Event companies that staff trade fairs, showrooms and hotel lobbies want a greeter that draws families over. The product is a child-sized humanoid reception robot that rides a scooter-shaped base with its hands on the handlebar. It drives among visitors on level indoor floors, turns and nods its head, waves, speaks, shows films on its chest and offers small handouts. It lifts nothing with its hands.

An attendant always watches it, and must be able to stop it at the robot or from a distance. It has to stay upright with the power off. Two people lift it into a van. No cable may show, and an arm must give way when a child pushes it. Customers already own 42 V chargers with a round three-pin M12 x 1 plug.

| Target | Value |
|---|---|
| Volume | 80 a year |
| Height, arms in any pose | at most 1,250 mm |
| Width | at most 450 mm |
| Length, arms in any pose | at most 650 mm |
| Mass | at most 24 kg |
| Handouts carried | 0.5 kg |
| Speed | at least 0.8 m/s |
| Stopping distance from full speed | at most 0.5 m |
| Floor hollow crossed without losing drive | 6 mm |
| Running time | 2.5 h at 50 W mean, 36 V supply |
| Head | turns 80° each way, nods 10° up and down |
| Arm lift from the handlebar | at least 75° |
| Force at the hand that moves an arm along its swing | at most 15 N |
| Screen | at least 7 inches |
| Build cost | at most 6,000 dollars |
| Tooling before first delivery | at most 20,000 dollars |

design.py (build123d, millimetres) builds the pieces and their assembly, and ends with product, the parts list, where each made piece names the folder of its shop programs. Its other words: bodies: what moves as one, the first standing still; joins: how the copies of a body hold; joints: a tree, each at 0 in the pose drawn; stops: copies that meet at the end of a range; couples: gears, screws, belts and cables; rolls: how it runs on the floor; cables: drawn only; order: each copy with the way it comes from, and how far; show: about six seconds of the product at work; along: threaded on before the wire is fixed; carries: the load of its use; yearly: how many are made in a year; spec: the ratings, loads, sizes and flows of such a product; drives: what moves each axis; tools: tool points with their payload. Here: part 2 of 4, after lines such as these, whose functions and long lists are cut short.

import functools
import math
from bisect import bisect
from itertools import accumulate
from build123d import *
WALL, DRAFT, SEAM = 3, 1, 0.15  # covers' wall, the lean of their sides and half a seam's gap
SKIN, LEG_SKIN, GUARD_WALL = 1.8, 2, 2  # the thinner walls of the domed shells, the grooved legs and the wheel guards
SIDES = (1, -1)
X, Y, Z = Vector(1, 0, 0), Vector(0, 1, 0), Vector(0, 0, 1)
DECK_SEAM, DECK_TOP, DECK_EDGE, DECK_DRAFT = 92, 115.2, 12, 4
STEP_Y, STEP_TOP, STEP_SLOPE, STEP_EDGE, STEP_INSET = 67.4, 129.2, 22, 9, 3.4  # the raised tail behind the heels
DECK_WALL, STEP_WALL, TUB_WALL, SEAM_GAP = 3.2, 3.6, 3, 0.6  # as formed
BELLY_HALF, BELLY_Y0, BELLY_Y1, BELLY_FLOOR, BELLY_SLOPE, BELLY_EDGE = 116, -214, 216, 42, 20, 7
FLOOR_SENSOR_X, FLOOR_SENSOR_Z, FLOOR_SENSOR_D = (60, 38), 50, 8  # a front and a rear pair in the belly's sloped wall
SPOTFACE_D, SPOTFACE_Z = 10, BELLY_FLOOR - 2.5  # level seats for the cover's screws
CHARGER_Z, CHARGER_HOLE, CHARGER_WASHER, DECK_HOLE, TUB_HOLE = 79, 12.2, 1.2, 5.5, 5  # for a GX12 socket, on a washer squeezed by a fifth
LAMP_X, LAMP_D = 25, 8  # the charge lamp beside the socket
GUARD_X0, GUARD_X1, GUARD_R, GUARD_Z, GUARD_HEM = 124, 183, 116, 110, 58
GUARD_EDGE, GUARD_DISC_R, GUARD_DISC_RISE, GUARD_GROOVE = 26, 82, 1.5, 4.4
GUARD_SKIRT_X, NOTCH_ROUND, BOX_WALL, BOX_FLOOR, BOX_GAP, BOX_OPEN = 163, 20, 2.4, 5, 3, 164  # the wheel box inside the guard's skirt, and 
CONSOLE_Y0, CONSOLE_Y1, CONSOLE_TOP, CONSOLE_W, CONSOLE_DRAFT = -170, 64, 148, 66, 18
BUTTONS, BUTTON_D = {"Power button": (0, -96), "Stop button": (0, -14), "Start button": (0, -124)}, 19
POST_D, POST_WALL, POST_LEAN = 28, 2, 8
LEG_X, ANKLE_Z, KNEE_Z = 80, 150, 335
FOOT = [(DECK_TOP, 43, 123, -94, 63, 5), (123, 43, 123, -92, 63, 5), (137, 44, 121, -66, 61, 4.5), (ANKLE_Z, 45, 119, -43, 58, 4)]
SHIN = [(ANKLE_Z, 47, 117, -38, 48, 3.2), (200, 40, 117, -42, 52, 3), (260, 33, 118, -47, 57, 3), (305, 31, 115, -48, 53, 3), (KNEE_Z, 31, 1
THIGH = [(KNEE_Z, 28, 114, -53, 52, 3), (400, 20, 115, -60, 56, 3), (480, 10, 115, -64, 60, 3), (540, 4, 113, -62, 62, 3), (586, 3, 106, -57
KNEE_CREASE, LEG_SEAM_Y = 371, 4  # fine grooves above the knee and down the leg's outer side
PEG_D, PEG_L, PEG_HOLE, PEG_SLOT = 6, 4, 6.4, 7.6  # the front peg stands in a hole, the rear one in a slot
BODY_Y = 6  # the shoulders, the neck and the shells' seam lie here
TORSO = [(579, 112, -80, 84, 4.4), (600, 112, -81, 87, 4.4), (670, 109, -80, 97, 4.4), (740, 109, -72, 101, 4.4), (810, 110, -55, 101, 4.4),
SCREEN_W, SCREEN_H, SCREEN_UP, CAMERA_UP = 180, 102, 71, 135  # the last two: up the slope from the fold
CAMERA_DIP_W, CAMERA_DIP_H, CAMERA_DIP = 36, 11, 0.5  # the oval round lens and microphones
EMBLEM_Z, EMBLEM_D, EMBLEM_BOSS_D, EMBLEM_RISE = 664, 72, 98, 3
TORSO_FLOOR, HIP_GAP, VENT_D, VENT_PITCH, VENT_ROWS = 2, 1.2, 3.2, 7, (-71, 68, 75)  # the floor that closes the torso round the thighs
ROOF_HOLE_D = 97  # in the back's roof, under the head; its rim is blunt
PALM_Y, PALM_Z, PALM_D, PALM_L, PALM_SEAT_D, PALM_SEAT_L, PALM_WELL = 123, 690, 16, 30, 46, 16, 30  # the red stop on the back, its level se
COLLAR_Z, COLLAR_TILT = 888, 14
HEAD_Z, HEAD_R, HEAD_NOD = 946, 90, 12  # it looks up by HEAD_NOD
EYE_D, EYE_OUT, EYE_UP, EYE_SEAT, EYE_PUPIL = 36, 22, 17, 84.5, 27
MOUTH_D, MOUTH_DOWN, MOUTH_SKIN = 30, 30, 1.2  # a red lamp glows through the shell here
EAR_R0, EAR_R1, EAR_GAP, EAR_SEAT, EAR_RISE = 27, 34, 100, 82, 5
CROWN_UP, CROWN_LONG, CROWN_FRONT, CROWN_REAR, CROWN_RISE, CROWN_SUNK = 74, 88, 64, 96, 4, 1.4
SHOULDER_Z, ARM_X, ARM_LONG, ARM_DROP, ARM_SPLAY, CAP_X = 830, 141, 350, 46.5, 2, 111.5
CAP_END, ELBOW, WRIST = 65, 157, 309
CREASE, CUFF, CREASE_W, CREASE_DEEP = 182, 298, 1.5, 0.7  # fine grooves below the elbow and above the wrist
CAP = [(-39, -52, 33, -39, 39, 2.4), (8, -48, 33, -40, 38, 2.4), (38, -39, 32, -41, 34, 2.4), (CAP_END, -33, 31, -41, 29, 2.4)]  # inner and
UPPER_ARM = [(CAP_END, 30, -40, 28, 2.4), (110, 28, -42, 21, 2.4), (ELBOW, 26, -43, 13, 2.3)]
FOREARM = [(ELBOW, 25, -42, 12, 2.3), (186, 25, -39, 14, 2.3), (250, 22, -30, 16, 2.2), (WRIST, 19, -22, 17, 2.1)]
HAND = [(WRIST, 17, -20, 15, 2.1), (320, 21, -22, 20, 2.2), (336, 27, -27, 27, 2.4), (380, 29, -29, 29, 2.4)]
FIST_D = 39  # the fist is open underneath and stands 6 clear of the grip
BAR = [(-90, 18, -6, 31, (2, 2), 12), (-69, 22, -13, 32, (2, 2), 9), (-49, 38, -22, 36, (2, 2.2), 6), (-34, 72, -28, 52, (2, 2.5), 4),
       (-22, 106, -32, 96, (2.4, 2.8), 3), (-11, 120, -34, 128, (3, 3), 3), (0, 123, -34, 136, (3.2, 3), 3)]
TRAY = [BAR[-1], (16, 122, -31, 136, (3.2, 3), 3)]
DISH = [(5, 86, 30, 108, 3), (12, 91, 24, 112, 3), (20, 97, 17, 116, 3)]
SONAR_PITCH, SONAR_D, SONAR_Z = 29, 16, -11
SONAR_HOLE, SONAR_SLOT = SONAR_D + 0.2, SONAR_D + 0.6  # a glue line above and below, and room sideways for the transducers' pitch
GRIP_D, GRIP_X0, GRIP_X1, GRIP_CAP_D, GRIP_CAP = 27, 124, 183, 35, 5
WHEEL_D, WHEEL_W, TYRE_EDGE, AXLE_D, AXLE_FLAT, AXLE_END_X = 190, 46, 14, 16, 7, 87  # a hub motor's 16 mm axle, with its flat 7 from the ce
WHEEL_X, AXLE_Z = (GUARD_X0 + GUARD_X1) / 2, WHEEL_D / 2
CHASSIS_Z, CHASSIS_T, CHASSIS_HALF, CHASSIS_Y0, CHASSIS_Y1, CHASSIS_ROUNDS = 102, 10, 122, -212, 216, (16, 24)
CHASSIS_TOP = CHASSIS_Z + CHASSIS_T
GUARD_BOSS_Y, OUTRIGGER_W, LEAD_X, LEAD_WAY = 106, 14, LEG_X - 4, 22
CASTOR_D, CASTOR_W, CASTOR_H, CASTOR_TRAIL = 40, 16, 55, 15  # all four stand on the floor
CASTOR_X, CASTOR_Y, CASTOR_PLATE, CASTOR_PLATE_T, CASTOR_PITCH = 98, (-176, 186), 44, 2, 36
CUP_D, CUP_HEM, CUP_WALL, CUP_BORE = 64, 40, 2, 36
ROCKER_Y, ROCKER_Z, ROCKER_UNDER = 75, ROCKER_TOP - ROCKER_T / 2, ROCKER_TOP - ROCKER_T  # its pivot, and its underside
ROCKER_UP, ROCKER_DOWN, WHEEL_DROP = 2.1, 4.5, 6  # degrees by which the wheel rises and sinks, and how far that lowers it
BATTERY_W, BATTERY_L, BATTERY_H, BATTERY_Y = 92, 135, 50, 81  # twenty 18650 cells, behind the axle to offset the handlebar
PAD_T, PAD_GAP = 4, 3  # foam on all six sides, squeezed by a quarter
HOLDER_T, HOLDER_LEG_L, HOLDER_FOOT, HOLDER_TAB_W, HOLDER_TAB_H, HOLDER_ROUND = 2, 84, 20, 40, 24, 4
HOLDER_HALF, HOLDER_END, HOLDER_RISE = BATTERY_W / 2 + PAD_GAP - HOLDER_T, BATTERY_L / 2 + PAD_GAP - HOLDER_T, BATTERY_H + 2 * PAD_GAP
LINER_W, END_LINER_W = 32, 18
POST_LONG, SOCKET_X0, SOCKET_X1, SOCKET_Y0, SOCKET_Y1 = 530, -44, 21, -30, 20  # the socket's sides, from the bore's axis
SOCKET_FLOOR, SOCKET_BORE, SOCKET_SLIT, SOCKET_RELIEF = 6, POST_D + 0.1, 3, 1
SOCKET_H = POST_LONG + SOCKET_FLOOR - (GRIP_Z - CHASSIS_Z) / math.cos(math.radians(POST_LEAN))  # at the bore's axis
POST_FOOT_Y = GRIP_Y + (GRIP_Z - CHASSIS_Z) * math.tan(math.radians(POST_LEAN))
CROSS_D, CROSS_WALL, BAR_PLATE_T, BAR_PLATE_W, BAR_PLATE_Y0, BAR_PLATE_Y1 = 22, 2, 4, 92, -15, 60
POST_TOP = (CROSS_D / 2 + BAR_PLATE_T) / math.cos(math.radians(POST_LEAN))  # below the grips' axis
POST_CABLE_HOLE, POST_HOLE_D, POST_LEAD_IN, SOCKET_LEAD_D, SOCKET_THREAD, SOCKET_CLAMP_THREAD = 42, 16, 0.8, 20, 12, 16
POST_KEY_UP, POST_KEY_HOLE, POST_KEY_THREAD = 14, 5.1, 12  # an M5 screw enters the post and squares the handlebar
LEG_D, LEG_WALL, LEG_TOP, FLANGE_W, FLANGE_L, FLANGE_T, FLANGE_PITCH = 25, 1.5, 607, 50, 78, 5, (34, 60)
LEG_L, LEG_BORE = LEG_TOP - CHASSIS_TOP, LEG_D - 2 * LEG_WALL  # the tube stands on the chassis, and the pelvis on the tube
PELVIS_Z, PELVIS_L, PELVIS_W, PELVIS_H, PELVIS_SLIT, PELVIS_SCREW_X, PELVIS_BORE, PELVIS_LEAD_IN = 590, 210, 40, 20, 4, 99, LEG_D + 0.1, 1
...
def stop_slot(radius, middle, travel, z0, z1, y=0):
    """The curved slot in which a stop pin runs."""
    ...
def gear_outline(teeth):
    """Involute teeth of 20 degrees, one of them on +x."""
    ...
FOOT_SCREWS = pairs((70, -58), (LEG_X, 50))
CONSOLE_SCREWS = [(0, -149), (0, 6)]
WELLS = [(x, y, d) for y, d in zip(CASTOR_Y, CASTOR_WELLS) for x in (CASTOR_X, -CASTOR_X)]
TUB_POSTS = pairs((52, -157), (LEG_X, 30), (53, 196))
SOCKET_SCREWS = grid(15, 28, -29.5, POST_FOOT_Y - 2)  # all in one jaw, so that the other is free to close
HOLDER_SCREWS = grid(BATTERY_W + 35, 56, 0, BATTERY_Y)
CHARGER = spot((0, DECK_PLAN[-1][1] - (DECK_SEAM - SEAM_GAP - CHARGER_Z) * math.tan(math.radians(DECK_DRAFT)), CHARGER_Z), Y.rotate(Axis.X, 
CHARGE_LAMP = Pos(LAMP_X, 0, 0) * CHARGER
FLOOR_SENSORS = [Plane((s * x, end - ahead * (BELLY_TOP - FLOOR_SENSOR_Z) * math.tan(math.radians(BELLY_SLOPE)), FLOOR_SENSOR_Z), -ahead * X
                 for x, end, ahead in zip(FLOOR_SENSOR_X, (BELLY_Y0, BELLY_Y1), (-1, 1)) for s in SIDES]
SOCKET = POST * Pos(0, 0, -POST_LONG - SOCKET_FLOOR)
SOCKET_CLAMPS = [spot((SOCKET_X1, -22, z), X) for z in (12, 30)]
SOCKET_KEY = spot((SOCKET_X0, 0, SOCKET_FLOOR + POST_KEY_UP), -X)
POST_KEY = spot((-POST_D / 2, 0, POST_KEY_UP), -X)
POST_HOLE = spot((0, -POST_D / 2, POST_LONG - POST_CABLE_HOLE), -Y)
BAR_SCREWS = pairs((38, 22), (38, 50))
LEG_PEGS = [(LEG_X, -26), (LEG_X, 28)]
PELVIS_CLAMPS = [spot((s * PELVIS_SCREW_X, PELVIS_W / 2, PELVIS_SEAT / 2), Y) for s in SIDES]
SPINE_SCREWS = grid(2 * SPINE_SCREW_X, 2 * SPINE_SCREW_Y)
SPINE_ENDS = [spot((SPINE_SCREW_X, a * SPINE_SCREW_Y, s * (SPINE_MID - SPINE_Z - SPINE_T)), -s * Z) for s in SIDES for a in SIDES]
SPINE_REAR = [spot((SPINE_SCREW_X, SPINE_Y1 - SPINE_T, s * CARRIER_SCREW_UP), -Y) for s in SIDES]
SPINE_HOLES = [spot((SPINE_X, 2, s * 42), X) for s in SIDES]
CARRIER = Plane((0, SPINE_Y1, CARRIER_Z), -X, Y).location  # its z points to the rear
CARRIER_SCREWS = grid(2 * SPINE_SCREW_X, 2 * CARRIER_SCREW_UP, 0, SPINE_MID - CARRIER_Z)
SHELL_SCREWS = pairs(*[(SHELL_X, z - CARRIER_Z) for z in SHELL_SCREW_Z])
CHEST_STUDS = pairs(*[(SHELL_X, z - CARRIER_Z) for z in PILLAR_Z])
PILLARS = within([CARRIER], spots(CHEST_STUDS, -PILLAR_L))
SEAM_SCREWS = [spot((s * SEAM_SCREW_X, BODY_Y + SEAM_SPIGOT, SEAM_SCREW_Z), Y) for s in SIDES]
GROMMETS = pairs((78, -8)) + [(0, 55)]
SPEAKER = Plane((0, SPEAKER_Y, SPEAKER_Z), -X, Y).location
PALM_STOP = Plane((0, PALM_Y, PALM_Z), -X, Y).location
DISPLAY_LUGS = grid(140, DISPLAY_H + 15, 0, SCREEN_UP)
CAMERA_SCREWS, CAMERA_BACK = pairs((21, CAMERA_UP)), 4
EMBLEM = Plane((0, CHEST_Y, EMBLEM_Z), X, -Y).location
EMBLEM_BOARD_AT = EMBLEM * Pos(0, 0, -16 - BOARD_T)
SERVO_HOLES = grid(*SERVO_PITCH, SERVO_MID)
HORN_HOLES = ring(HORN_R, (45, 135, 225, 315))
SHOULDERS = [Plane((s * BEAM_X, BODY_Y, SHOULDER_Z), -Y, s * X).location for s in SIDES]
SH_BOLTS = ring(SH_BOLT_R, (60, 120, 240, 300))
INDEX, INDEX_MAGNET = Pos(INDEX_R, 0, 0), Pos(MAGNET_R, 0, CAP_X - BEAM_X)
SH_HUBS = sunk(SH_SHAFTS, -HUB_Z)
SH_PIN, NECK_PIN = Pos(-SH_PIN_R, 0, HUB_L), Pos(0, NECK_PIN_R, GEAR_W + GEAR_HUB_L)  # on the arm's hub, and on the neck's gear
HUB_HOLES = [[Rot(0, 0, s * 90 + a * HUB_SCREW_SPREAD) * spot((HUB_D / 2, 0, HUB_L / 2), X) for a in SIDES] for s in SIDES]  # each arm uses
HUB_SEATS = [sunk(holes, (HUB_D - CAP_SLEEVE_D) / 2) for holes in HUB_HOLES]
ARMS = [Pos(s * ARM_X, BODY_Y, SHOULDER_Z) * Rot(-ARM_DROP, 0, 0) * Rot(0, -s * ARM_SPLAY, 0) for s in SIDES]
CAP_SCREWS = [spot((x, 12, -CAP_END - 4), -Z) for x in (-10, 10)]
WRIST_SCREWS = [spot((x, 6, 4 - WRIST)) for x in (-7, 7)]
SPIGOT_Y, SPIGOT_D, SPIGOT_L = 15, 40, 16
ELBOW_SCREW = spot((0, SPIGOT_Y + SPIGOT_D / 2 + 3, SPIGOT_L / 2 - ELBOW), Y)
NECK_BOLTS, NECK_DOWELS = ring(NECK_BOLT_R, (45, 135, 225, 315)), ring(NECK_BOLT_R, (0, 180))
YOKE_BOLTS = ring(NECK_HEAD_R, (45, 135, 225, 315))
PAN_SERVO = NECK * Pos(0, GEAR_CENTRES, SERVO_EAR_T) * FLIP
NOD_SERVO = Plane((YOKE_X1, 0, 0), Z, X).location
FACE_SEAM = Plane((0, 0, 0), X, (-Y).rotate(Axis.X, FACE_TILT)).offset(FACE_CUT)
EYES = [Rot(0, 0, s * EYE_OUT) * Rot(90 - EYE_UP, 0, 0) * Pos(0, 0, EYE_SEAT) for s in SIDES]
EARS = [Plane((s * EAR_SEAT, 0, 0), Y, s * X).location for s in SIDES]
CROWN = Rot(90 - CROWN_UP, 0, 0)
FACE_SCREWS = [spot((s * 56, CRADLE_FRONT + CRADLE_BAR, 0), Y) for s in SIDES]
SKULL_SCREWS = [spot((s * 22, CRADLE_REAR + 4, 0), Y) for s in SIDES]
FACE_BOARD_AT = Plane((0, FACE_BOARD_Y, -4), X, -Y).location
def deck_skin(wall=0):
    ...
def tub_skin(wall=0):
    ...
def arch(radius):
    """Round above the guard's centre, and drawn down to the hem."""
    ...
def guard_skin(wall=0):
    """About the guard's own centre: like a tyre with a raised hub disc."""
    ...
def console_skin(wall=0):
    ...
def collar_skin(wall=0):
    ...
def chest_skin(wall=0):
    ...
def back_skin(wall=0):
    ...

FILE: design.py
def castor_mount(top):
    """The castor's plate seats in a cup that closes the well in the bottom cover; its four screws go in from below. z = 0 is the floor."""
    inside = CUP_D - 2 * CUP_WALL
    with BuildPart() as mount:
        turned((CUP_BORE, CASTOR_H), (inside, CASTOR_H), (inside, CUP_HEM), (CUP_D, CUP_HEM), (CUP_D, top), (CUP_BORE, top))
        bores(spots(grid(CASTOR_PITCH, CASTOR_PITCH), top), CLEAR[4], top - CASTOR_H)
    return mount.part


def make_castor_housing():
    """Between a front castor and the chassis."""
    return castor_mount(CHASSIS_Z)


def make_castor_cup():
    """Between a rear castor and its rocker."""
    return castor_mount(ROCKER_UNDER)


def make_post_socket():
    """A slit clamp under the chassis."""
    top, high = Plane((0, 0, SOCKET_H), X, Z.rotate(Axis.X, -POST_LEAN)), SOCKET_H + 10
    with BuildPart() as socket:
        block(SOCKET_X0, SOCKET_X1, SOCKET_Y0, SOCKET_Y1, 0, high)
        split(bisect_by=top, keep=Keep.BOTTOM)
        with Locations(top.location * Pos(-SOCKET_SLIT, 0, -SOCKET_RELIEF)):
            Box(100, 100, 10, align=(Align.MIN, Align.CENTER, Align.MIN), mode=Mode.SUBTRACT)
        bores([Pos(0, 0, high)], SOCKET_BORE, high - SOCKET_FLOOR)
        bores([Pos(0, 0, SOCKET_FLOOR)], SOCKET_LEAD_D, SOCKET_FLOOR)  # the range sensor's lead
        block(-SOCKET_SLIT / 2, SOCKET_SLIT / 2, SOCKET_Y0, 0, 0, high, Mode.SUBTRACT)
        bores(SOCKET_CLAMPS, CLEAR[6], SOCKET_X1)
        tapped(sunk(SOCKET_CLAMPS, SOCKET_X1), 6, SOCKET_CLAMP_THREAD)
        bores([SOCKET_KEY], 5, -SOCKET_X0)
        bores([SOCKET_KEY], CLEAR[5], -SOCKET_X0 - POST_D / 2 - POST_KEY_THREAD)
        tapped(within([SOCKET.inverse()], spots(SOCKET_SCREWS, CHASSIS_Z)), 6, SOCKET_THREAD)
    return socket.part


def make_battery_holder():
    """A steel cradle that shields the cells from below."""
    t, half, end, rise = HOLDER_T, HOLDER_HALF, HOLDER_END, HOLDER_RISE
    with BuildPart() as holder:
        with BuildSketch() as floor:
            Rectangle(2 * half, HOLDER_LEG_L)
            Rectangle(HOLDER_TAB_W, 2 * end)
            fillet([v for v in floor.vertices() if abs(v.X) < half - 1 and abs(v.Y) < end - 1], HOLDER_ROUND)
        extrude(amount=-t)
        for s in SIDES:
            flange((0, s * end, 0), s * Y, Z, HOLDER_TAB_W, HOLDER_TAB_H, t)
            flange((s * half, 0, 0), s * X, Z, HOLDER_LEG_L, rise - 2 * t, t)
            flange((s * (half + 2 * t), 0, rise - 2 * t), Z, s * X, HOLDER_LEG_L, HOLDER_FOOT, t)
        bores(spots([(x, y - BATTERY_Y) for x, y in HOLDER_SCREWS], rise), CLEAR[4], t)
    return holder.part


def foam(width, length):
    with BuildPart() as pad:
        with BuildSketch():
            RectangleRounded(width, length, 3)
        extrude(amount=PAD_T)
    return pad.part


def make_battery_pad():
    """Between battery and chassis."""
    return foam(BATTERY_W - 4, BATTERY_L - 10)


def make_battery_liner():
    """On the holder's floor and legs."""
    return foam(LINER_W, HOLDER_LEG_L)


def make_battery_end_liner():
    """On the holder's tabs."""
    return foam(HOLDER_TAB_W, END_LINER_W)


GUARD_NOTCHES = [(s * (GUARD_X0 + 34.5), 0, 70, 2 * GUARD_R + 3, NOTCH_ROUND) for s in SIDES]
DECK_WINDOWS = GUARD_NOTCHES + [(s * LEG_X, 0, FLANGE_W + 6, FLANGE_L + 4, 6) for s in SIDES] + [(x, y, 22, 22, 10) for x, y in BUTTONS.values()] + [(0, POST_FOOT_Y - 1, 36, 38, 17)]


def make_deck():
    with BuildPart() as deck:
        add(deck_skin())
        add(deck_skin(DECK_WALL), mode=Mode.SUBTRACT)
        windows(DECK_WINDOWS, DECK_SEAM, STEP_TOP)
        bores(spots(FOOT_SCREWS + CONSOLE_SCREWS, DECK_TOP), DECK_HOLE, DECK_WALL)
    return deck.part


def make_bottom_cover():
    with BuildPart() as tub:
        add(tub_skin())
        add(tub_skin(TUB_WALL), mode=Mode.SUBTRACT)
        windows(GUARD_NOTCHES, 0, DECK_SEAM)
        for x, y, d in WELLS:
            bores([Pos(x, y, DECK_SEAM)], d, DECK_SEAM)
        bores(spots(TUB_POSTS, BELLY_FLOOR), TUB_HOLE, TUB_WALL)
        bores(spots(TUB_POSTS, SPOTFACE_Z), SPOTFACE_D, TUB_WALL)
        bores(sunk([CHARGER], -2), CHARGER_HOLE, 8)
        bores(sunk([CHARGE_LAMP], -2), LAMP_D + 0.2, 8)
        bores(sunk(FLOOR_SENSORS, -2), FLOOR_SENSOR_D + 0.2, 6)
    return tub.part


GUARD_SEAT = CHASSIS_TOP - GUARD_Z


def make_wheel_guard():
    """z = 0 is the guard's centre."""
    feet, tread = spots(grid(0, 2 * GUARD_BOSS_Y, WHEEL_X), GUARD_SEAT, -Z), Pos(WHEEL_X, 0, 0) * arch(GUARD_R + 1.2)
    with BuildPart() as room:
        add(guard_skin(GUARD_WALL))
        with BuildPart(mode=Mode.SUBTRACT):
            block(WHEEL_X - GUARD_GROOVE / 2, WHEEL_X + GUARD_GROOVE / 2, -2 * GUARD_R, 2 * GUARD_R, -GUARD_Z, 2 * GUARD_R)  # a rib under the groove
            add(guard_skin(WALL + 1), mode=Mode.SUBTRACT)
        bosses(feet, 10, GUARD_R / 2, Mode.SUBTRACT)
        for s in SIDES:
            block(WHEEL_X - 1.5, WHEEL_X + 1.5, s * GUARD_BOSS_Y, s * GUARD_R, GUARD_SEAT, GUARD_R / 2, Mode.SUBTRACT)  # ribs
    with BuildPart() as guard:
        add(guard_skin())
        block(0, GUARD_SKIRT_X, -2 * GUARD_R, 2 * GUARD_R, -GUARD_Z, GUARD_SEAT, Mode.SUBTRACT)  # clears chassis and wheel box
        with BuildSketch(Plane(tread @ 0, z_dir=tread % 0)):
            Circle(GUARD_GROOVE / 2)
        sweep(path=tread, mode=Mode.SUBTRACT)
        add(room.part, mode=Mode.SUBTRACT)
        bores(feet, PILOT[4.2], 15)
    return guard.part


def make_wheel_box():
    """Walls the wheel off from the bay."""
    inside, end, top, left = GUARD_X0 + BOX_WALL, GUARD_SKIRT_X - 2 * SEAM, CHASSIS_TOP - 0.5, (Align.MIN, Align.CENTER)
    length, corner, seats = 2 * GUARD_R + 1, NOTCH_ROUND - 0.5, spots(grid(0, 2 * GUARD_BOSS_Y, WHEEL_X), CHASSIS_Z)
    with BuildPart() as box:
        with BuildSketch(Plane.XY.offset(GUARD_HEM)):
            with Locations((GUARD_X0, 0)):
                RectangleRounded(GUARD_R, length, corner, align=left)
                Rectangle(end - GUARD_X0, 2 * length, align=left, mode=Mode.INTERSECT)
        extrude(amount=top - GUARD_HEM)
        windows([(inside + GUARD_R / 2, 0, GUARD_R, length - 2 * BOX_WALL, corner - BOX_WALL)], GUARD_HEM + BOX_FLOOR, top)
        with BuildSketch(Plane.XY.offset(GUARD_HEM)):
            with Locations((WHEEL_X, 0)):
                RectangleRounded(WHEEL_W + BOX_GAP, 2 * (GUARD_R - WALL - 1), GUARD_EDGE - WALL - 1)  # the floor reaches on inside the guard's skirt
        extrude(amount=BOX_FLOOR)
        block(inside, GUARD_X1, -BOX_OPEN / 2, BOX_OPEN / 2, GUARD_HEM, top, Mode.SUBTRACT)
        with BuildSketch(Plane.XY.offset(AXLE_Z - WHEEL_DROP)):
            with Locations((WHEEL_X, 0)):
                RectangleRounded(WHEEL_W + 2 * BOX_GAP, WHEEL_D + 2 * BOX_GAP, TYRE_EDGE + BOX_GAP)
            split(bisect_by=Plane.XZ)
        revolve(axis=Axis((0, 0, AXLE_Z - WHEEL_DROP), X), mode=Mode.SUBTRACT)  # round the tyre at its lowest
        bosses(seats, 12, CHASSIS_Z - GUARD_HEM)
        bores(seats, CLEAR[4.2], WALL)
        bores(sunk(seats, WALL), 8.6, CHASSIS_Z)
        for s in SIDES:  # for the outriggers
            block(0, end, s * (GUARD_BOSS_Y - OUTRIGGER_W / 2 - 4), s * (GUARD_BOSS_Y + OUTRIGGER_W / 2 + 0.5), CHASSIS_Z, top, Mode.SUBTRACT)
            block(0, GUARD_X0 + corner, s * GUARD_BOSS_Y, s * length, CHASSIS_Z, top, Mode.SUBTRACT)
        with BuildSketch(Plane.YZ.offset(GUARD_X0)):
            with Locations((0, AXLE_Z - WHEEL_DROP + AXLE_D)):
                SlotCenterToCenter(2 * AXLE_D, AXLE_D + 5, rotation=90)
        extrude(amount=BOX_WALL, mode=Mode.SUBTRACT)
    return box.part


def make_console():
    """The spine between the feet, and the boot round the post."""
    feet = spots(CONSOLE_SCREWS, DECK_TOP, -Z)
    with BuildPart() as console:
        add(console_skin())
        add(console_skin(WALL), mode=Mode.SUBTRACT)
        bosses(feet, 11, CONSOLE_TOP - DECK_TOP - 1)
        bores(feet, PILOT[4.2], 16)
        bores(spots(BUTTONS.values(), CONSOLE_TOP), BUTTON_D + 0.2, WALL)  # 19 mm push buttons
        bores([POST * Pos(0, 0, -400)], POST_D + 0.8, 50)
    return console.part


# ---------------------------------------------------------------- Post and handlebar


def make_post():
    """z = 0 is its foot; the top is mitred level."""
    top = POST_LONG - POST_TOP
    with BuildPart() as post:
        Cylinder(POST_D / 2, top + 5, align=ABOVE)
        chamfer(post.edges().sort_by(Axis.Z)[0], POST_LEAD_IN)
        bores([Pos(0, 0, top + 5)], POST_D - 2 * POST_WALL, top + 5)
        split(bisect_by=Plane((0, 0, top), X, Z.rotate(Axis.X, -POST_LEAN)), keep=Keep.BOTTOM)
        bores([POST_HOLE], POST_HOLE_D, POST_D / 2)  # passes the range sensor's plug
        bores([POST_KEY], POST_KEY_HOLE, POST_D / 2)  # for the screw that squares the handlebar
    return post.part


def make_bar_plate():
    """Joins post, cross tube and shells."""
    with BuildPart() as plate:
        with BuildSketch():
            with Locations((0, (BAR_PLATE_Y0 + BAR_PLATE_Y1) / 2)):
                RectangleRounded(BAR_PLATE_W, BAR_PLATE_Y1 - BAR_PLATE_Y0, 6)
        extrude(amount=BAR_PLATE_T)
        bores(spots(BAR_SCREWS, BAR_PLATE_T), CLEAR[4], BAR_PLATE_T)
    return plate.part


def make_cross_tube():
    with BuildPart() as tube:
        with BuildSketch(Plane.YZ):
            Circle(CROSS_D / 2)
            Circle(CROSS_D / 2 - CROSS_WALL, mode=Mode.SUBTRACT)
        extrude(amount=GRIP_X1, both=True)
    return tube.part


def make_handlebar_shell():
    """The funnel under the tray, with the range sensor in its nose."""
    seats = spots(BAR_SCREWS, -CROSS_D / 2 - BAR_PLATE_T)
    with BuildPart() as room:
        add(body(centred(BAR), SKIN, past=0.01))
        bosses(seats, 12, 60, Mode.SUBTRACT)
    with BuildPart() as shell:
        add(body(centred(BAR)))
        add(room.part, mode=Mode.SUBTRACT)
        bores(seats, CLEAR[3.5], 4)
        bores(sunk(seats, 4), 7.6, 60)
        for s in SIDES:
            slotted(spot((s * SONAR_PITCH / 2, -40, SONAR_Z), -Y), X, SONAR_HOLE, SONAR_SLOT, 14)
        bores([spot((GRIP_X1, 0, 0), X)], CROSS_D + 0.6, 2 * GRIP_X1)
        bores([Rot(POST_LEAN, 0, 0) * Pos(0, 0, -60)], POST_D + 0.6, 40)
    return shell.part


def make_tray():
    seats = spots(BAR_SCREWS, -CROSS_D / 2, -Z)
    with BuildPart() as tray:
        add(body(centred(TRAY), end=(10, "flat")))
        add(body(centred(TRAY), WALL, end=(10, "flat")), mode=Mode.SUBTRACT)
        add(body(centred(DISH), -WALL, start=(3, "flat"), past=TRAY[-1][0] - DISH[-1][0] - 1.5))
        bosses(seats, 9, CROSS_D / 2 + TRAY[-1][0] - 2)
        add(body(centred(DISH), start=(3, "flat")), mode=Mode.SUBTRACT)
        bores(seats, PILOT[3.5], 11)
        bores([spot((GRIP_X1, 0, 0), X)], CROSS_D + 0.6, 2 * GRIP_X1)
    return tray.part


def make_grip():
    length = GRIP_X1 - GRIP_X0
    with BuildPart() as grip:
        with Locations((0, 0, length)):
            Cylinder(GRIP_CAP_D / 2, GRIP_CAP, align=ABOVE)
        fillet(grip.edges().sort_by(Axis.Z)[-1], GRIP_CAP - 1)
        turned((CROSS_D + 1.4, 0), (GRIP_D, 0), (GRIP_D, length), (CROSS_D + 0.3, length), (CROSS_D + 0.3, 0.6))
    return grip.part


# ---------------------------------------------------------------- Legs


def make_leg_tube():
    with BuildPart() as tube:
        Cylinder(LEG_D / 2, LEG_L, align=ABOVE)
        bores([Pos(0, 0, LEG_L)], LEG_BORE, LEG_L)
    return tube.part


def make_leg_flange():
    with BuildPart() as plate:
        with BuildSketch():
            RectangleRounded(FLANGE_W, FLANGE_L, 6)
            Circle(LEG_D / 2 + 0.1, mode=Mode.SUBTRACT)
        extrude(amount=FLANGE_T)
        bores(spots(grid(*FLANGE_PITCH), FLANGE_T), CLEAR[6], FLANGE_T)
    return plate.part


def leg_grooves(rows):
    """The seam down the outer side, and the crease above the knee."""
    with BuildPart() as grooves:
        block(LEG_X + LEG_D, 200, LEG_SEAM_Y - CREASE_W / 2, LEG_SEAM_Y + CREASE_W / 2, rows[0][0] - 0.5, rows[-1][0] + 0.5)
        if rows[0][0] < KNEE_CREASE < rows[-1][0]:
            block(0, 200, -200, 200, KNEE_CREASE - CREASE_W / 2, KNEE_CREASE + CREASE_W / 2)
        add(body(rows, CREASE_DEEP), mode=Mode.SUBTRACT)
    return grooves.part


def leg_shell(rows, open_end=0):
    """A hollow length of leg, closed by webs that ride on the tube; open_end: -1 below, 1 above. Pegs clock it to the next."""
    z0, z1, wall = rows[0][0], rows[-1][0], WALL if open_end < 0 else LEG_SKIN
    with BuildPart() as room:
        add(body(rows, wall))
        if open_end >= 0:
            block(0, 200, -200, 200, z0 - 2, z0 + wall, Mode.SUBTRACT)
        if open_end <= 0:
            block(0, 200, -200, 200, z1 - wall, z1 + 2, Mode.SUBTRACT)
        if open_end < 0:
            bosses(spots(FOOT_SCREWS[::2], z1), 11, 50, Mode.SUBTRACT)
    with BuildPart() as shell:
        add(body(rows))
        if open_end >= 0:
            add(leg_grooves(rows), mode=Mode.SUBTRACT)
        add(room.part, mode=Mode.SUBTRACT)
        bores([Pos(LEG_X, 0, z1)], LEG_D + 0.8, z1 - z0)
        if open_end <= 0:
            bosses(spots(LEG_PEGS, z1 + PEG_L), PEG_D, PEG_L)
        if open_end >= 0:
            front, rear = spots(LEG_PEGS, z0 + PEG_L)
            bores([front], PEG_HOLE, PEG_L)
            slotted(rear, Y, PEG_HOLE, PEG_SLOT, PEG_L)
        else:
            bores(spots(FOOT_SCREWS[::2], z0, -Z), PILOT[4.2], 15)
    return shell.part


def mirrored(part):
    with BuildPart() as other:
        add(part)
        mirror(about=Plane.YZ, mode=Mode.REPLACE)
    return other.part


@functools.cache
def make_left_foot():
    return leg_shell(FOOT, -1)


@functools.cache
def make_left_shin():
    return leg_shell(SHIN)


@functools.cache
def make_left_thigh():
    return leg_shell(THIGH, 1)


def make_right_foot():
    return mirrored(make_left_foot())


def make_right_shin():
    return mirrored(make_left_shin())


def make_right_thigh():
    return mirrored(make_left_thigh())


# ---------------------------------------------------------------- Torso


def make_pelvis():
    """Stands on the ends of both leg tubes, and clamps them."""
    legs = spots(pairs((LEG_X, 0)), 0, -Z)
    with BuildPart() as pelvis:
        Box(PELVIS_L, PELVIS_W, PELVIS_H, align=ABOVE)
        bores(legs, PELVIS_BORE, PELVIS_SEAT)
        chamfer(pelvis.faces().sort_by(Axis.Z)[0].inner_wires().edges(), PELVIS_LEAD_IN)
        bores(legs, LEG_BORE, PELVIS_H)
        for s in SIDES:
            block(s * LEG_X, s * PELVIS_L, -PELVIS_SLIT / 2, PELVIS_SLIT / 2, 0, PELVIS_H, Mode.SUBTRACT)
        bores(spots(SPINE_SCREWS, PELVIS_H), CLEAR[5], PELVIS_H)
        bores(PELVIS_CLAMPS, CLEAR[5], PELVIS_W / 2)
        bores(PELVIS_CLAMPS, 5, PELVIS_W)
    return pelvis.part


def make_spine():
    """One side of the spine."""
    t, x, half = SPINE_T, SPINE_X - SPINE_T, SPINE_HALF
    with BuildPart() as spine:
        block(x, SPINE_X, SPINE_Y0, SPINE_Y1 - 2 * t, -half, half)
        for s in SIDES:
            flange((x, 0, s * half), s * Z, -X, -2 * SPINE_Y0, SPINE_FLANGE - t, t)
        flange((x, SPINE_Y1 - 2 * t, 0), Y, -X, SPINE_REAR_L, SPINE_REAR_H, t)
        bores(SPINE_HOLES, SPINE_HOLE_D, t)
        bores(SPINE_ENDS, CLINCH[5][0], t)
        bores(SPINE_REAR, CLINCH[4][0], t)
    return spine.part

def make_board_carrier():
    """Holds computer and chest board."""
    with BuildPart() as plate:
        with BuildSketch():
            RectangleRounded(CARRIER_W, CARRIER_H, 8)
        extrude(amount=CARRIER_T)
        bores(spots(CARRIER_SCREWS + CHEST_STUDS, CARRIER_T), CLEAR[4], CARRIER_T)
        bores(spots(SHELL_SCREWS, CARRIER_T), CLINCH[4][0], CARRIER_T)
        bores(spots(grid(*CHEST_BOARD[2:]) + grid(*COMPUTER[2:]), CARRIER_T), 4.2, CARRIER_T)
        bores(spots(GROMMETS, CARRIER_T), GROMMET_HOLE, CARRIER_T)
    return plate.part


BEAM = Pos(0, 0, BEAM_Z)
PAN_SERVO_HOLES = within([BEAM.inverse() * PAN_SERVO], spots(SERVO_HOLES, SERVO_EAR_T, -Z))


def make_shoulder_beam():
    """A bent channel: the neck stands on its web, the shoulders on its cheeks. z = 0 is its underside."""
    t, x, up = BEAM_T, BEAM_X - 2 * BEAM_T, SHOULDER_Z - BEAM_Z
    with BuildPart() as beam:
        with BuildSketch() as web:
            with Locations((0, BODY_Y)):
                Rectangle(2 * x, 2 * CHEEK_R)
            with Locations((0, (BEAM_Y0 + BEAM_Y1) / 2)):
                RectangleRounded(2 * BEAM_HALF, BEAM_Y1 - BEAM_Y0, 5)
            fillet([v for v in web.vertices() if abs(abs(v.X) - BEAM_HALF) < 0.01 and abs(abs(v.Y - BODY_Y) - CHEEK_R) < 0.01], 3)
        extrude(amount=t)
        for s in SIDES:
            flange((s * x, BODY_Y, t), s * X, Z, 2 * CHEEK_R, up - t, t)
        cheeks = within([BEAM.inverse()], SHOULDERS)
        bosses(cheeks, 2 * CHEEK_R, t)
        bores(cheeks, SH_LIP_D, t)
        bores(within(cheeks, spots(SH_BOLTS)), CLEAR[4], t)
        bores(within(cheeks, [INDEX]), INDEX_D, t)
        bores([Pos(0, BODY_Y, t)], NECK_LIP_D, t)
        stop_slot(NECK_PIN_R, 90, 2 * PAN, 0, t, BODY_Y)
        bores(within([Pos(0, BODY_Y, t)], spots(NECK_BOLTS)), CLINCH[4][0], t)
        bores(spots(SPINE_SCREWS, t), CLEAR[5], t)
        bores(within([Pos(0, BODY_Y, t)], spots(NECK_DOWELS)), DOWEL_HOLE, t)
        windows([(SERVO_MID, BODY_Y + GEAR_CENTRES, *PAN_WINDOW)], 0, t)
        bores([Pos(0, BODY_Y + GEAR_CENTRES, t)], HORN_WAY, t)
        bores(PAN_SERVO_HOLES, 3, t)
    return beam.part


SHELL_WELLS = within([CARRIER], spots(SHELL_SCREWS, CARRIER_T, -Z))
DISPLAY_SEATS = within([CHEST.location], spots(DISPLAY_LUGS, -WALL - DISPLAY_T, -Z))
CAMERA_SEATS = within([CHEST.location], spots(CAMERA_SCREWS, -WALL - CAMERA_BACK, -Z))


def openings():
    """For the head and the shoulders."""
    with Locations((0, BODY_Y, HEAD_Z)):
        ball(HEAD_R + 2.5, Mode.SUBTRACT)
    bores(sunk(SHOULDERS, -30), SH_BARREL_D + 1, 30)


def floor_openings():
    """For the thighs, and vents too small for a finger or a key."""
    hip, top = body(THIGH, -HIP_GAP), THIGH[-1][0]
    add([hip, mirrored(hip)], mode=Mode.SUBTRACT)
    bores(spots([(k * VENT_PITCH, y) for y in VENT_ROWS for k in range(-6, 7)], top), VENT_D, top - TORSO[0][0] + 2 * TORSO_FLOOR)


def seam_tongues(y0, y1, out):
    """Strips from y0 to y1 that follow the inside of both side walls."""
    side = [(row[2], row[0]) for row in laid(centred(TORSO), SKIN, None, None, 0) if TONGUE_Z0 < row[0] < TONGUE_Z1]
    with BuildSketch(Plane.XZ.offset(-y0)) as strips:
        with BuildLine():
            outer, inner = (Spline(*[(x + dx, z) for x, z in side]) for dx in (out, -TONGUE_PLAY - TONGUE_T))
            Line(outer @ 0, inner @ 0)
            Line(outer @ 1, inner @ 1)
        make_face()
        mirror(about=Plane.YZ)
    extrude(strips.sketch, y1 - y0, dir=Y)


def make_chest_shell():
    """It hangs on the carrier by four pillars of its own; tongues and two spigots keep the back flush with it."""
    lamps = within([EMBLEM_BOARD_AT], spots(grid(*EMBLEM_BOARD[2:]), BOARD_T, -Z))
    eye = CHEST.location * Pos(0, CAMERA_UP, 0)
    with BuildPart() as plinth:
        with Locations(EMBLEM * Pos(0, 0, -1)):
            Cylinder(EMBLEM_BOSS_D / 2, EMBLEM_RISE + 1, align=ABOVE)
        fillet(plinth.edges().sort_by(Axis.Y)[0], EMBLEM_RISE - 0.5)
    with BuildPart() as room:
        add(chest_skin(SKIN))
        for seats, d, depth in ((DISPLAY_SEATS, 7, DISPLAY_T + 1), (CAMERA_SEATS, 5.5, CAMERA_BACK + 1), (lamps, 7, 14), (PILLARS, PILLAR_BOSS_D, 100), (SEAM_SCREWS, SEAM_BOSS_D, 80)):
            bosses(seats, d, depth, Mode.SUBTRACT)
    with BuildPart() as shell:
        add(chest_skin())
        add(plinth.part)
        add(room.part, mode=Mode.SUBTRACT)
        block(-200, 200, BODY_Y - SEAM, 300, 500, 1000, Mode.SUBTRACT)
        openings()
        floor_openings()
        with BuildSketch(CHEST.offset(-WALL)):
            with Locations((0, SCREEN_UP)):
                RectangleRounded(SCREEN_W, SCREEN_H, 2)
        extrude(amount=WALL + 1, taper=-WINDOW_BEVEL, mode=Mode.SUBTRACT)
        with BuildSketch(Plane(eye)):
            SlotOverall(CAMERA_DIP_W, CAMERA_DIP_H)
        extrude(amount=-CAMERA_DIP, mode=Mode.SUBTRACT)
        bores([eye], 7.4, WALL)
        bores(within([eye], spots(pairs((12, 0)))), 2, WALL)  # microphones
        bores([EMBLEM * Pos(0, 0, EMBLEM_RISE)], EMBLEM_D + 0.4, EMBLEM_RISE)
        bores([EMBLEM], EMBLEM_HOLE, WALL)
        # Behind the seam
        seam_tongues(BODY_Y - TONGUE_L, BODY_Y - SEAM, SKIN / 2)
        seam_tongues(BODY_Y - SEAM, BODY_Y + TONGUE_L, -TONGUE_PLAY)
        bosses(SEAM_SCREWS, SEAM_BOSS_D, SEAM_SPIGOT + SEAM)
        for seats, screw, depth in ((DISPLAY_SEATS, 2.9, DISPLAY_T + 1.6), (CAMERA_SEATS, 2.2, CAMERA_BACK + 1.6), (lamps, 2.9, 10), (PILLARS, 4.2, PILLAR_STUD + 2), (SEAM_SCREWS, 3.5, 15)):
            bores(seats, PILOT[screw], depth)
    return shell.part


def make_back_shell():
    """The speaker's flange seats on a closed baffle, so that its cone works into the sound holes only."""
    baffle, sockets = SPEAKER * FLIP, [place * FLIP for place in SEAM_SCREWS]
    sound = [(0, 0)] + [p for k in range(1, SOUND_RINGS + 1) for p in ring(k * SOUND_PITCH, range(0, 360, 60 // k))]
    with BuildPart() as walls:
        with BuildSketch(Plane(SPEAKER)):
            RectangleRounded(SPEAKER_W + 2, SPEAKER_W + 2, 6)
            Circle(SPEAKER_CONE / 2 + 0.5, mode=Mode.SUBTRACT)
        extrude(amount=20)
        bosses(SHELL_WELLS, SHELL_BOSS_D, 70)
        bosses(sunk(sockets, -2 * SEAM_SPIGOT), SEAM_SOCKET_BOSS, 130)
        for s in SIDES:
            block(s * SEAM_SCREW_X - 1, s * SEAM_SCREW_X + 1, BODY_Y - SEAM_SPIGOT, 60, SEAM_SCREW_Z, COLLAR_Z)  # ribs to the roof
    with BuildPart() as seat:
        turned((0, -PALM_SEAT_L), (PALM_SEAT_D, -PALM_SEAT_L), (PALM_SEAT_D, -1), (PALM_SEAT_D - 2, 0), (0, 0))
    with BuildPart() as room:
        add(back_skin(SKIN))
        add(walls.part, mode=Mode.SUBTRACT)
    with BuildPart() as shell:
        add(back_skin())
        add(room.part, mode=Mode.SUBTRACT)
        block(-200, 200, -300, BODY_Y + SEAM, 500, 1000, Mode.SUBTRACT)
        openings()
        bores([Pos(0, BODY_Y, TORSO[-1][0] + SKIN)], ROOF_HOLE_D, 4 * SKIN)
        add(PALM_STOP * seat.part)
        bores(sunk([PALM_STOP], WALL), PALM_WELL, 30)
        bores([PALM_STOP], PALM_D + 0.2, WALL)
        floor_openings()
        # Screws' wells and sound holes
        bores(SHELL_WELLS, CLEAR[4], WALL)
        bores(SEAM_SCREWS[:1], SEAM_SOCKET, SEAM_SPIGOT)
        bores(sockets[:1], CLEAR[3.5], WALL)
        slotted(SEAM_SCREWS[1], X, SEAM_SOCKET, SEAM_SOCKET + SEAM_FLOAT, SEAM_SPIGOT)
        slotted(sockets[1], X, CLEAR[3.5], CLEAR[3.5] + SEAM_FLOAT, WALL)
        bores(sunk(SHELL_WELLS + sockets, WALL), SHELL_WELL, 130)
        bores(within([baffle], spots(grid(SPEAKER_PITCH, SPEAKER_PITCH))), PILOT[2.9], 9)
        bores(within([SPEAKER], spots(sound, 30)), SOUND_HOLE_D, 30)
    return shell.part


def make_collar():
    """The hood behind the head; it is bonded onto the back."""
    with BuildPart() as collar:
        add(collar_skin())
        add(collar_skin(WALL), mode=Mode.SUBTRACT)
        add(Pos(0, 0.1, 0.1) * back_skin(), mode=Mode.SUBTRACT)
        block(-200, 200, -300, BODY_Y + SEAM, 500, 1000, Mode.SUBTRACT)
        openings()
    return collar.part


def make_emblem():
    with BuildPart() as disc:
        Cylinder(EMBLEM_D / 2, EMBLEM_RISE, align=ABOVE)
    return disc.part


# ---------------------------------------------------------------- Shoulders and arms


def housing_outline(flange_d, barrel_d, bore, seat, lip_d, lip):
    """Both bearings go into one bore from the flange's side, up to a lip; the beam closes it."""
    end = seat + lip
    return [(bore + 1, 0), (flange_d - 1, 0), (flange_d, 0.5), (flange_d, FLANGE_H), (barrel_d, FLANGE_H), (barrel_d, end - 0.5), (barrel_d - 1, end), (lip_d, end), (lip_d, seat), (bore, seat), (bore, 0.5)]


def make_shoulder_housing():
    with BuildPart() as housing:
        turned(*housing_outline(SH_FLANGE_D, SH_BARREL_D, B6000[1], SH_SEAT, SH_LIP_D, SH_LIP))
        bores(spots(SH_BOLTS, FLANGE_H), CLEAR[4], FLANGE_H)
        bores(sunk([INDEX], -FLANGE_H), CLEAR[INDEX_D], FLANGE_H)
        stop_slot(SH_PIN_R, 180, ARM_LIFT, SH_SEAT + SH_LIP - SH_SLOT_DEEP, SH_SEAT + SH_LIP)
    return housing.part


def spacer(bearing, seat, lip_d):
    with BuildPart() as sleeve:
        Cylinder(bearing[1] / 2 - 0.05, seat - 2 * bearing[2], align=ABOVE)
        bores([FLIP], lip_d - 1, seat)
    return sleeve.part


def make_shoulder_spacer():
    """Keeps the outer rings apart."""
    return spacer(B6000, SH_SEAT, SH_LIP_D)


def make_shoulder_shaft():
    """Collar and circlip hold it in its bearings. The clutch bears on its flange."""
    d, groove, collar, face = B6000[0], -CLIP_10[1] - CLIP_PLAY, SH_SEAT + SH_COLLAR_L, SH_SEAT + SH_LIP
    with BuildPart() as shaft:
        turned((0, SH_TONGUE_Z0), (d - 1, SH_TONGUE_Z0), (d, SH_TONGUE_Z0 + 0.5), (d, groove), (CLIP_10[0], groove), (CLIP_10[0], 0), (d, 0), (d, SH_SEAT), (SH_COLLAR_D, SH_SEAT),
               (SH_COLLAR_D, collar), (CLUTCH_D, collar), (CLUTCH_D, face), (d, face), (d, SPRING_SEAT_Z), (SH_STUD_D, SPRING_SEAT_Z), (SH_STUD_D, SH_END - 0.6), (SH_STUD_D - 1.2, SH_END), (0, SH_END))
        block(SH_FLAT, d, -d, d, PRESSURE_Z - FRICTION_T / 2, SH_END, Mode.SUBTRACT)
        bores([Pos(0, 0, SH_END)], SH_KEY_PILOT, SH_KEY_DRILLED)
        hexagon(SH_KEY + 0.05, SH_END - SH_KEY_DEEP, SH_END, Mode.SUBTRACT)
        for s in SIDES:
            block(-d, d, s * SH_TONGUE_W / 2, s * d, SH_TONGUE_Z0, SH_TONGUE_Z1, Mode.SUBTRACT)
    return shaft.part


DISC_SLOTS = [(0, 0, B6000[0] + 2 * DISC_FLOAT, SH_TONGUE_W + DISC_PLAY, 0)] + [(0, s * HORN_R, 2 * DISC_FLOAT, DOG_D + DISC_PLAY, 90) for s in SIDES]  # x, y, straight length, width, angle


def make_coupling_disc():
    """It floats 1 each way between the horn's dogs and the shaft's tongue, so that the servo gives torque only."""
    with BuildPart() as disc:
        with BuildSketch():
            Circle(DISC_D / 2)
            for x, y, length, width, angle in DISC_SLOTS:
                with Locations((x, y)):
                    SlotCenterToCenter(length, width, rotation=angle, mode=Mode.SUBTRACT)
        extrude(amount=DISC_T)
    return disc.part


def make_pressure_washer():
    """Keyed to the shaft's flat, so that a slipping arm can't turn the nut."""
    with BuildPart() as washer:
        with BuildSketch():
            Circle(CLUTCH_D / 2 + 0.5)
            with BuildSketch(mode=Mode.SUBTRACT):
                Circle(CLUTCH_BORE / 2)
                with Locations((SH_FLAT + 0.1, 0)):
                    Rectangle(CLUTCH_D, CLUTCH_D, align=(Align.MAX, Align.CENTER), mode=Mode.INTERSECT)
        extrude(amount=PRESSURE_T)
    return washer.part


def make_servo_plate():
    with BuildPart() as plate:
        with BuildSketch():
            with Locations((SERVO_MID, 0)):
                RectangleRounded(SERVO_EARS + 8, 2 * SH_BOLT_R + 7, 6)
        extrude(amount=SH_PLATE_T)
        windows([(SERVO_MID + 0.5, 0, SERVO_L + 2.5, HORN_D + 1, 1.5)], 0, SH_PLATE_T)
        bores(spots(SERVO_HOLES, SH_PLATE_T), 3, SH_PLATE_T)
        bores(spots(SH_BOLTS, SH_PLATE_T), CLEAR[4], SH_PLATE_T)
    return plate.part


def make_arm_hub():
    """Runs on the shaft between two friction washers. Its pin stops the arm and clocks the cap."""
    d = HUB_BORE
    with BuildPart() as hub:
        turned((d + 1, 0), (HUB_D - 1, 0), (HUB_D, 0.5), (HUB_D, HUB_L - 0.5), (HUB_D - 1, HUB_L), (d, HUB_L), (d, 0.5))
        bores([SH_PIN], PIN_HOLE, HUB_L)
        tapped(HUB_HOLES[0] + HUB_HOLES[1], 4, HUB_THREAD)
    return hub.part


@functools.cache
def make_left_shoulder_cap():
    """In the arm's frame: z = 0 at the shoulder's axis, the arm hangs down -z."""
    hub, mouth = ARMS[0].inverse() * SH_HUBS[0], HUB_Z + BEAM_X - CAP_X
    face, side = hub * Pos(0, 0, HUB_L), hub * Pos(0, 0, -mouth)
    sockets, seats = [p * FLIP for p in sunk(CAP_SCREWS, 4)], within([hub], HUB_SEATS[0])
    wells, deep, magnet = [seat * FLIP for seat in seats], SH_END - HUB_Z + 2, ARMS[0].inverse() * SHOULDERS[0] * INDEX_MAGNET * FLIP
    with BuildPart() as socket:
        turned((0, -mouth), (HUB_D + 2, -mouth), (HUB_D + 2, -2), (HUB_D + 0.3, -1), (HUB_D + 0.3, HUB_L), (CLUTCH_D + 2, HUB_L), (CLUTCH_D + 2, deep), (0, deep))
    with BuildPart() as room:
        add(body(CAP, WALL, start=(38, "dome"), past=-WALL, at=HANGING))
        split(bisect_by=Plane(side).offset(WALL))
        bosses(sunk([face], -8), CAP_SLEEVE_D, 60, Mode.SUBTRACT)
        bosses([face * FLIP], CLUTCH_D + 8, 50, Mode.SUBTRACT)
        bosses(sunk(wells, -3), 13, 40, Mode.SUBTRACT)
        bosses(sunk(sockets, -12), 9, 12, Mode.SUBTRACT)
        bosses([magnet], MAGNET_D + 4, MAGNET_T + 2, Mode.SUBTRACT)
    with BuildPart() as cap:
        add(body(CAP, start=(38, "dome"), at=HANGING))
        split(bisect_by=Plane(side))
        add(room.part, mode=Mode.SUBTRACT)
        # The socket for hub and clutch, and its screws from below
        add(hub * socket.part, mode=Mode.SUBTRACT)
        bores([hub * SH_PIN * FLIP], PIN_D + 0.3, SH_PIN_PROUD + 1)
        bores(seats, CLEAR[4], (CAP_SLEEVE_D - HUB_D) / 2 + 1)
        bores(wells, SHELL_WELL, 40)
        bores([magnet], MAGNET_D + 0.3, MAGNET_T)
        bores(sunk(CAP_SCREWS, 4), PILOT[3.5], 10)
        bores([spot((0, -8, -CAP_END), -Z)], 16, 2 * WALL)  # lets the powder out
    return cap.part


def make_right_shoulder_cap():
    return mirrored(make_left_shoulder_cap())


def make_upper_arm():
    socket = spot((0, SPIGOT_Y, -ELBOW), -Z)
    with BuildPart() as arm:
        add(body(centred(UPPER_ARM), at=HANGING))
        with BuildPart(mode=Mode.SUBTRACT):
            add(body(centred(UPPER_ARM), SKIN, past=-4, at=HANGING))
            block(-50, 50, -60, 60, -ELBOW, SPIGOT_L - ELBOW, Mode.SUBTRACT)
        bores([socket], SPIGOT_D + 0.4, SPIGOT_L)
        bores(CAP_SCREWS, CLEAR[3.5], 4)
        bores([ELBOW_SCREW], CLEAR[2.9], 4)
        bores(sunk([ELBOW_SCREW], -10), 6.2, 10)
    return arm.part


def make_forearm():
    spigot = Pos(0, SPIGOT_Y, SPIGOT_L - 1 - ELBOW)
    with BuildPart() as crease:
        for along in (CREASE, CUFF):
            block(-60, 60, -60, 60, -along - CREASE_W / 2, -along + CREASE_W / 2)
        add(body(centred(FOREARM), CREASE_DEEP, at=HANGING), mode=Mode.SUBTRACT)
    with BuildPart() as arm:
        add(body(centred(FOREARM), at=HANGING))
        add(crease.part, mode=Mode.SUBTRACT)
        add(body(centred(FOREARM), SKIN + CREASE_DEEP, past=-4, at=HANGING), mode=Mode.SUBTRACT)
        with Locations(spigot):
            Cylinder(SPIGOT_D / 2, SPIGOT_L - 1, align=BELOW)
        chamfer(arm.edges().sort_by(Axis.Z)[-1], 0.8)
        bores([spigot], SPIGOT_D - 7, SPIGOT_L + 3)
        bosses(sunk([ELBOW_SCREW], 4), 8, 6)
        bores([ELBOW_SCREW], PILOT[2.9], 11)
        bores(WRIST_SCREWS, CLEAR[3.5], 4)
    return arm.part


def make_hand():
    """A fist round the grip."""
    with BuildPart() as hand:
        add(body(centred(HAND), end=(29, "dome"), at=HANGING))
        with BuildSketch(Plane.YZ):
            with Locations((FIST_D, -ARM_LONG)):
                SlotCenterToCenter(2 * FIST_D, FIST_D)
        extrude(amount=40, both=True, mode=Mode.SUBTRACT)
        bores(sunk(WRIST_SCREWS, 4), PILOT[3.5], 11)
    return hand.part


# ---------------------------------------------------------------- Neck and head


def make_neck_housing():
    with BuildPart() as housing:
        turned(*housing_outline(NECK_FLANGE_D, NECK_BARREL_D, B6902[1], NECK_SEAT, NECK_LIP_D, NECK_LIP))
        bores(spots(NECK_BOLTS, FLANGE_H), CLEAR[4], FLANGE_H)
        bores(spots(NECK_DOWELS, FLANGE_H), PIN_HOLE, FLANGE_H)
    return housing.part


def make_neck_spacer():
    """Keeps the outer rings apart."""
    return spacer(B6902, NECK_SEAT, NECK_LIP_D + 1)


def make_neck_shaft():
    """Hollow, with eased mouths, for the head's leads and their plugs."""
    d, under, groove, mouth = B6902[0], NECK_TOP - NECK_HEAD_T, -CLIP_15[1] - CLIP_PLAY, NECK_BORE + 2 * NECK_MOUTH
    with BuildPart() as shaft:
        turned((NECK_BORE, GEAR_Z + NECK_MOUTH), (mouth, GEAR_Z), (d - 1, GEAR_Z), (d, GEAR_Z + 0.5), (d, groove), (CLIP_15[0], groove), (CLIP_15[0], 0), (d, 0), (d, NECK_SEAT),
               (NECK_STEM_D, NECK_SEAT), (NECK_STEM_D, under), (NECK_HEAD_D, under), (NECK_HEAD_D, NECK_TOP), (mouth, NECK_TOP), (NECK_BORE, NECK_TOP - NECK_MOUTH))
        block(-d, d, -d, -NECK_FLAT, GEAR_Z, GEAR_Z + GEAR_W + GEAR_HUB_L, Mode.SUBTRACT)
        bores(spots(YOKE_BOLTS, NECK_TOP), 3, NECK_HEAD_T)
    return shaft.part


GEAR_SET = spot((0, -GEAR_HUB_D / 2, GEAR_W + GEAR_HUB_L / 2), -Y)


def make_neck_gear():
    """Its hub carries the stop pin, which runs in the beam's slot."""
    with BuildPart() as gear:
        extrude(gear_outline(GEAR_TEETH), GEAR_W, dir=Z)
        Cylinder(GEAR_HUB_D / 2, GEAR_W + GEAR_HUB_L, align=ABOVE)
        bores([FLIP], GEAR_BORE, GEAR_W + GEAR_HUB_L)
        chamfer(gear.faces().sort_by(Axis.Z)[-1].inner_wires().edges(), 0.5)
        bores([NECK_PIN], PIN_HOLE, GEAR_W + GEAR_HUB_L)
        bores([GEAR_SET], SET_D, GEAR_HUB_D / 2)
    return gear.part


def make_neck_pinion():
    """Its recess centres it on the servo's horn."""
    with BuildPart() as pinion:
        extrude(Pos(0, 0, -PINION_PILOT) * gear_outline(PINION_TEETH), GEAR_W + PINION_PILOT, dir=Z)
        turned((0, -PINION_PILOT), (PINION_PILOT_D + 0.8, -PINION_PILOT), (PINION_PILOT_D, 0.4 - PINION_PILOT), (PINION_PILOT_D, 0), (0, 0), mode=Mode.SUBTRACT)
        bores([FLIP], PINION_BORE, GEAR_W)
        bores(spots(HORN_HOLES, GEAR_W), CLEAR[2.5], GEAR_W)
    return pinion.part


def make_nod_yoke():
    """Holds the nod servo on one side and the pivot on the other."""
    with BuildPart() as yoke:
        with BuildSketch(Plane.YZ) as side:
            with Locations((0, YOKE_Z)):
                Rectangle(YOKE_W, YOKE_TOP - YOKE_Z, align=(Align.CENTER, Align.MIN))
            fillet(side.vertices().group_by(Axis.Y)[-1], 8)
        extrude(amount=YOKE_X1, both=True)
        with BuildSketch(Plane.XZ):
            with Locations((0, YOKE_Z + YOKE_T)):
                RectangleRounded(2 * YOKE_X0, 150, 3, align=(Align.CENTER, Align.MIN))
        extrude(amount=YOKE_W, both=True, mode=Mode.SUBTRACT)
        with Locations(NOD_SERVO * Pos(SERVO_MID, 0, 0)):
            Box(SERVO_L + 0.8, SERVO_W + 0.8, YOKE_X1, align=BELOW, mode=Mode.SUBTRACT)
        bores(within([NOD_SERVO], spots(SERVO_HOLES)), PILOT[2.9], YOKE_X1 - YOKE_X0)
        pivot = [spot((PIVOT_X, 0, 0), -X)]
        bosses(pivot, 8.4, 3)
        bores(pivot, 5.2, -PIVOT_X)
        bores(spots(YOKE_BOLTS, YOKE_Z + YOKE_T), CLEAR[3], YOKE_T)
        bores([Pos(0, 0, YOKE_Z + YOKE_T)], NECK_BORE + 2, YOKE_T)
    return yoke.part


def make_head_cradle():
    """The frame that nods."""
    half = CRADLE_H / 2
    posts = within([FACE_BOARD_AT], spots(grid(*FACE_BOARD[2:])))
    with BuildPart() as cradle:
        block(CRADLE_LEFT, CRADLE_X + CRADLE_BAR, CRADLE_FRONT, CRADLE_REAR, -half, half)
        block(-CRADLE_HALF, CRADLE_HALF, CRADLE_FRONT, CRADLE_FRONT + CRADLE_BAR, -half, half)
        front, rear = CRADLE_FRONT + CRADLE_BAR, CRADLE_REAR - 12
        windows([((PIVOT_X + CRADLE_X) / 2, (front + rear) / 2, CRADLE_X - PIVOT_X, rear - front, 4)], -half, half)
        bosses(posts, 8, CRADLE_FRONT - FACE_BOARD_Y)
        bores(posts, PILOT[2.9], 9)
        bores([spot((CRADLE_LEFT, 0, 0), -X)], PIVOT_SEAT, PIVOT_X - CRADLE_LEFT)  # for a 625 bearing
        bores(within([NOD_SERVO], spots(HORN_HOLES, HORN_FACE + CRADLE_BAR)), CLEAR[2.5], CRADLE_BAR)
        bores(FACE_SCREWS, CLEAR[3.5], CRADLE_BAR)
        bores(sunk(SKULL_SCREWS, 4), PILOT[3.5], 12)
    return cradle.part


def make_face_shell():
    with BuildPart() as posts:
        bosses(sunk(FACE_SCREWS, CRADLE_BAR), 9, 30)
        ball(HEAD_R - 1, Mode.INTERSECT)
    with BuildPart() as mouth:
        bosses([Rot(90 + MOUTH_DOWN, 0, 0) * Pos(0, 0, HEAD_R)], MOUTH_D, 10)
        ball(HEAD_R - MOUTH_SKIN, Mode.INTERSECT)
    with BuildPart() as face:
        ball(HEAD_R)
        with BuildPart(mode=Mode.SUBTRACT):
            ball(HEAD_R - WALL)
            bosses(sunk(EYES, -10), EYE_D + 5, 12.5, Mode.SUBTRACT)
        split(bisect_by=FACE_SEAM.offset(0.15))
        add(posts.part)
        add(mouth.part, mode=Mode.SUBTRACT)
        bores(sunk(EYES, -10), EYE_D + 0.4, 10)
        bores(EYES, EYE_D - 6, 3)
        bores(sunk(FACE_SCREWS, CRADLE_BAR), PILOT[3.5], 12)
    return face.part


def crown_outline(gap):
    front, rear, half = CROWN_FRONT / 2 + gap, CROWN_REAR / 2 + gap, CROWN_LONG / 2 + gap
    with BuildSketch(Plane(CROWN).offset(50)) as outline:
        Polygon((-front, -half), (front, -half), (rear, half), (-rear, half), align=None)
        fillet(outline.vertices().group_by(Axis.Y)[-1], 30 + gap)
        fillet(outline.vertices().group_by(Axis.Y)[0], 8 + gap)
    return outline.sketch


def ear_outline(gap):
    """A C that opens to the front."""
    half = 180 - EAR_GAP / 2
    with BuildSketch() as outline:
        SlotArc(Edge.make_three_point_arc(*ring((EAR_R0 + EAR_R1) / 2, (-half, 0, half))), EAR_R1 - EAR_R0 + 2 * gap)
    return outline.sketch


def make_skull_shell():
    with BuildPart() as recess:
        extrude(crown_outline(0.3), 50)
        ball(HEAD_R - CROWN_SUNK, Mode.SUBTRACT)
    with BuildPart() as backing:
        extrude(crown_outline(0.3 + SKIN), 50)
        ball(HEAD_R - CROWN_SUNK - SKIN, Mode.SUBTRACT)
        for ear in sunk(EARS, SKIN):
            extrude(ear * ear_outline(0.2 + SKIN), 20, dir=Plane(ear).z_dir)
    with BuildPart() as skull:
        ball(HEAD_R)
        with BuildPart(mode=Mode.SUBTRACT):
            ball(HEAD_R - SKIN)
            add(backing.part, mode=Mode.SUBTRACT)
            bosses([p * FLIP for p in sunk(SKULL_SCREWS, 4)], 12, 40, Mode.SUBTRACT)
        split(bisect_by=FACE_SEAM.offset(-0.15), keep=Keep.BOTTOM)
        add(recess.part, mode=Mode.SUBTRACT)
        for ear in EARS:
            extrude(ear * ear_outline(0.2), 10, dir=Plane(ear).z_dir, mode=Mode.SUBTRACT)
        windows([(0, -16, NECK_STEM_D + 6, 112, NECK_STEM_D / 2 + 2)], -HEAD_R, -50)  # the neck's slot
        bores(SKULL_SCREWS, CLEAR[3.5], 4)
        bores(sunk(SKULL_SCREWS, -30), 7.4, 30)
    return skull.part


def make_crown():
    with BuildPart() as crown:
        extrude(crown_outline(0), 50)
        ball(HEAD_R + CROWN_RISE, Mode.INTERSECT)
        fillet(crown.faces().filter_by(GeomType.SPHERE)[0].outer_wire().edges(), CROWN_RISE / 2)
        ball(HEAD_R - CROWN_SUNK, Mode.SUBTRACT)
    return crown.part


def make_ear_ring():
    with BuildPart() as ear:
        extrude(ear_outline(0), EAR_RISE, dir=Z)
        fillet(ear.edges().group_by(Axis.Z)[-1], 1.5)
    return ear.part


EYE_RIM, EYE_DOME = 3, 2.5


def make_eye_lens():
    with BuildPart() as lens:
        with BuildSketch(Plane.XZ):
            with BuildLine():
                Polyline((0, EYE_RIM + EYE_DOME), (0, 0), (EYE_D / 2, 0), (EYE_D / 2, EYE_RIM), (EYE_PUPIL / 2, EYE_RIM))
                TangentArc((0, EYE_RIM + EYE_DOME), (EYE_PUPIL / 2, EYE_RIM), tangent=(1, 0))
            make_face()
        revolve(axis=Axis.Z)
    return lens.part
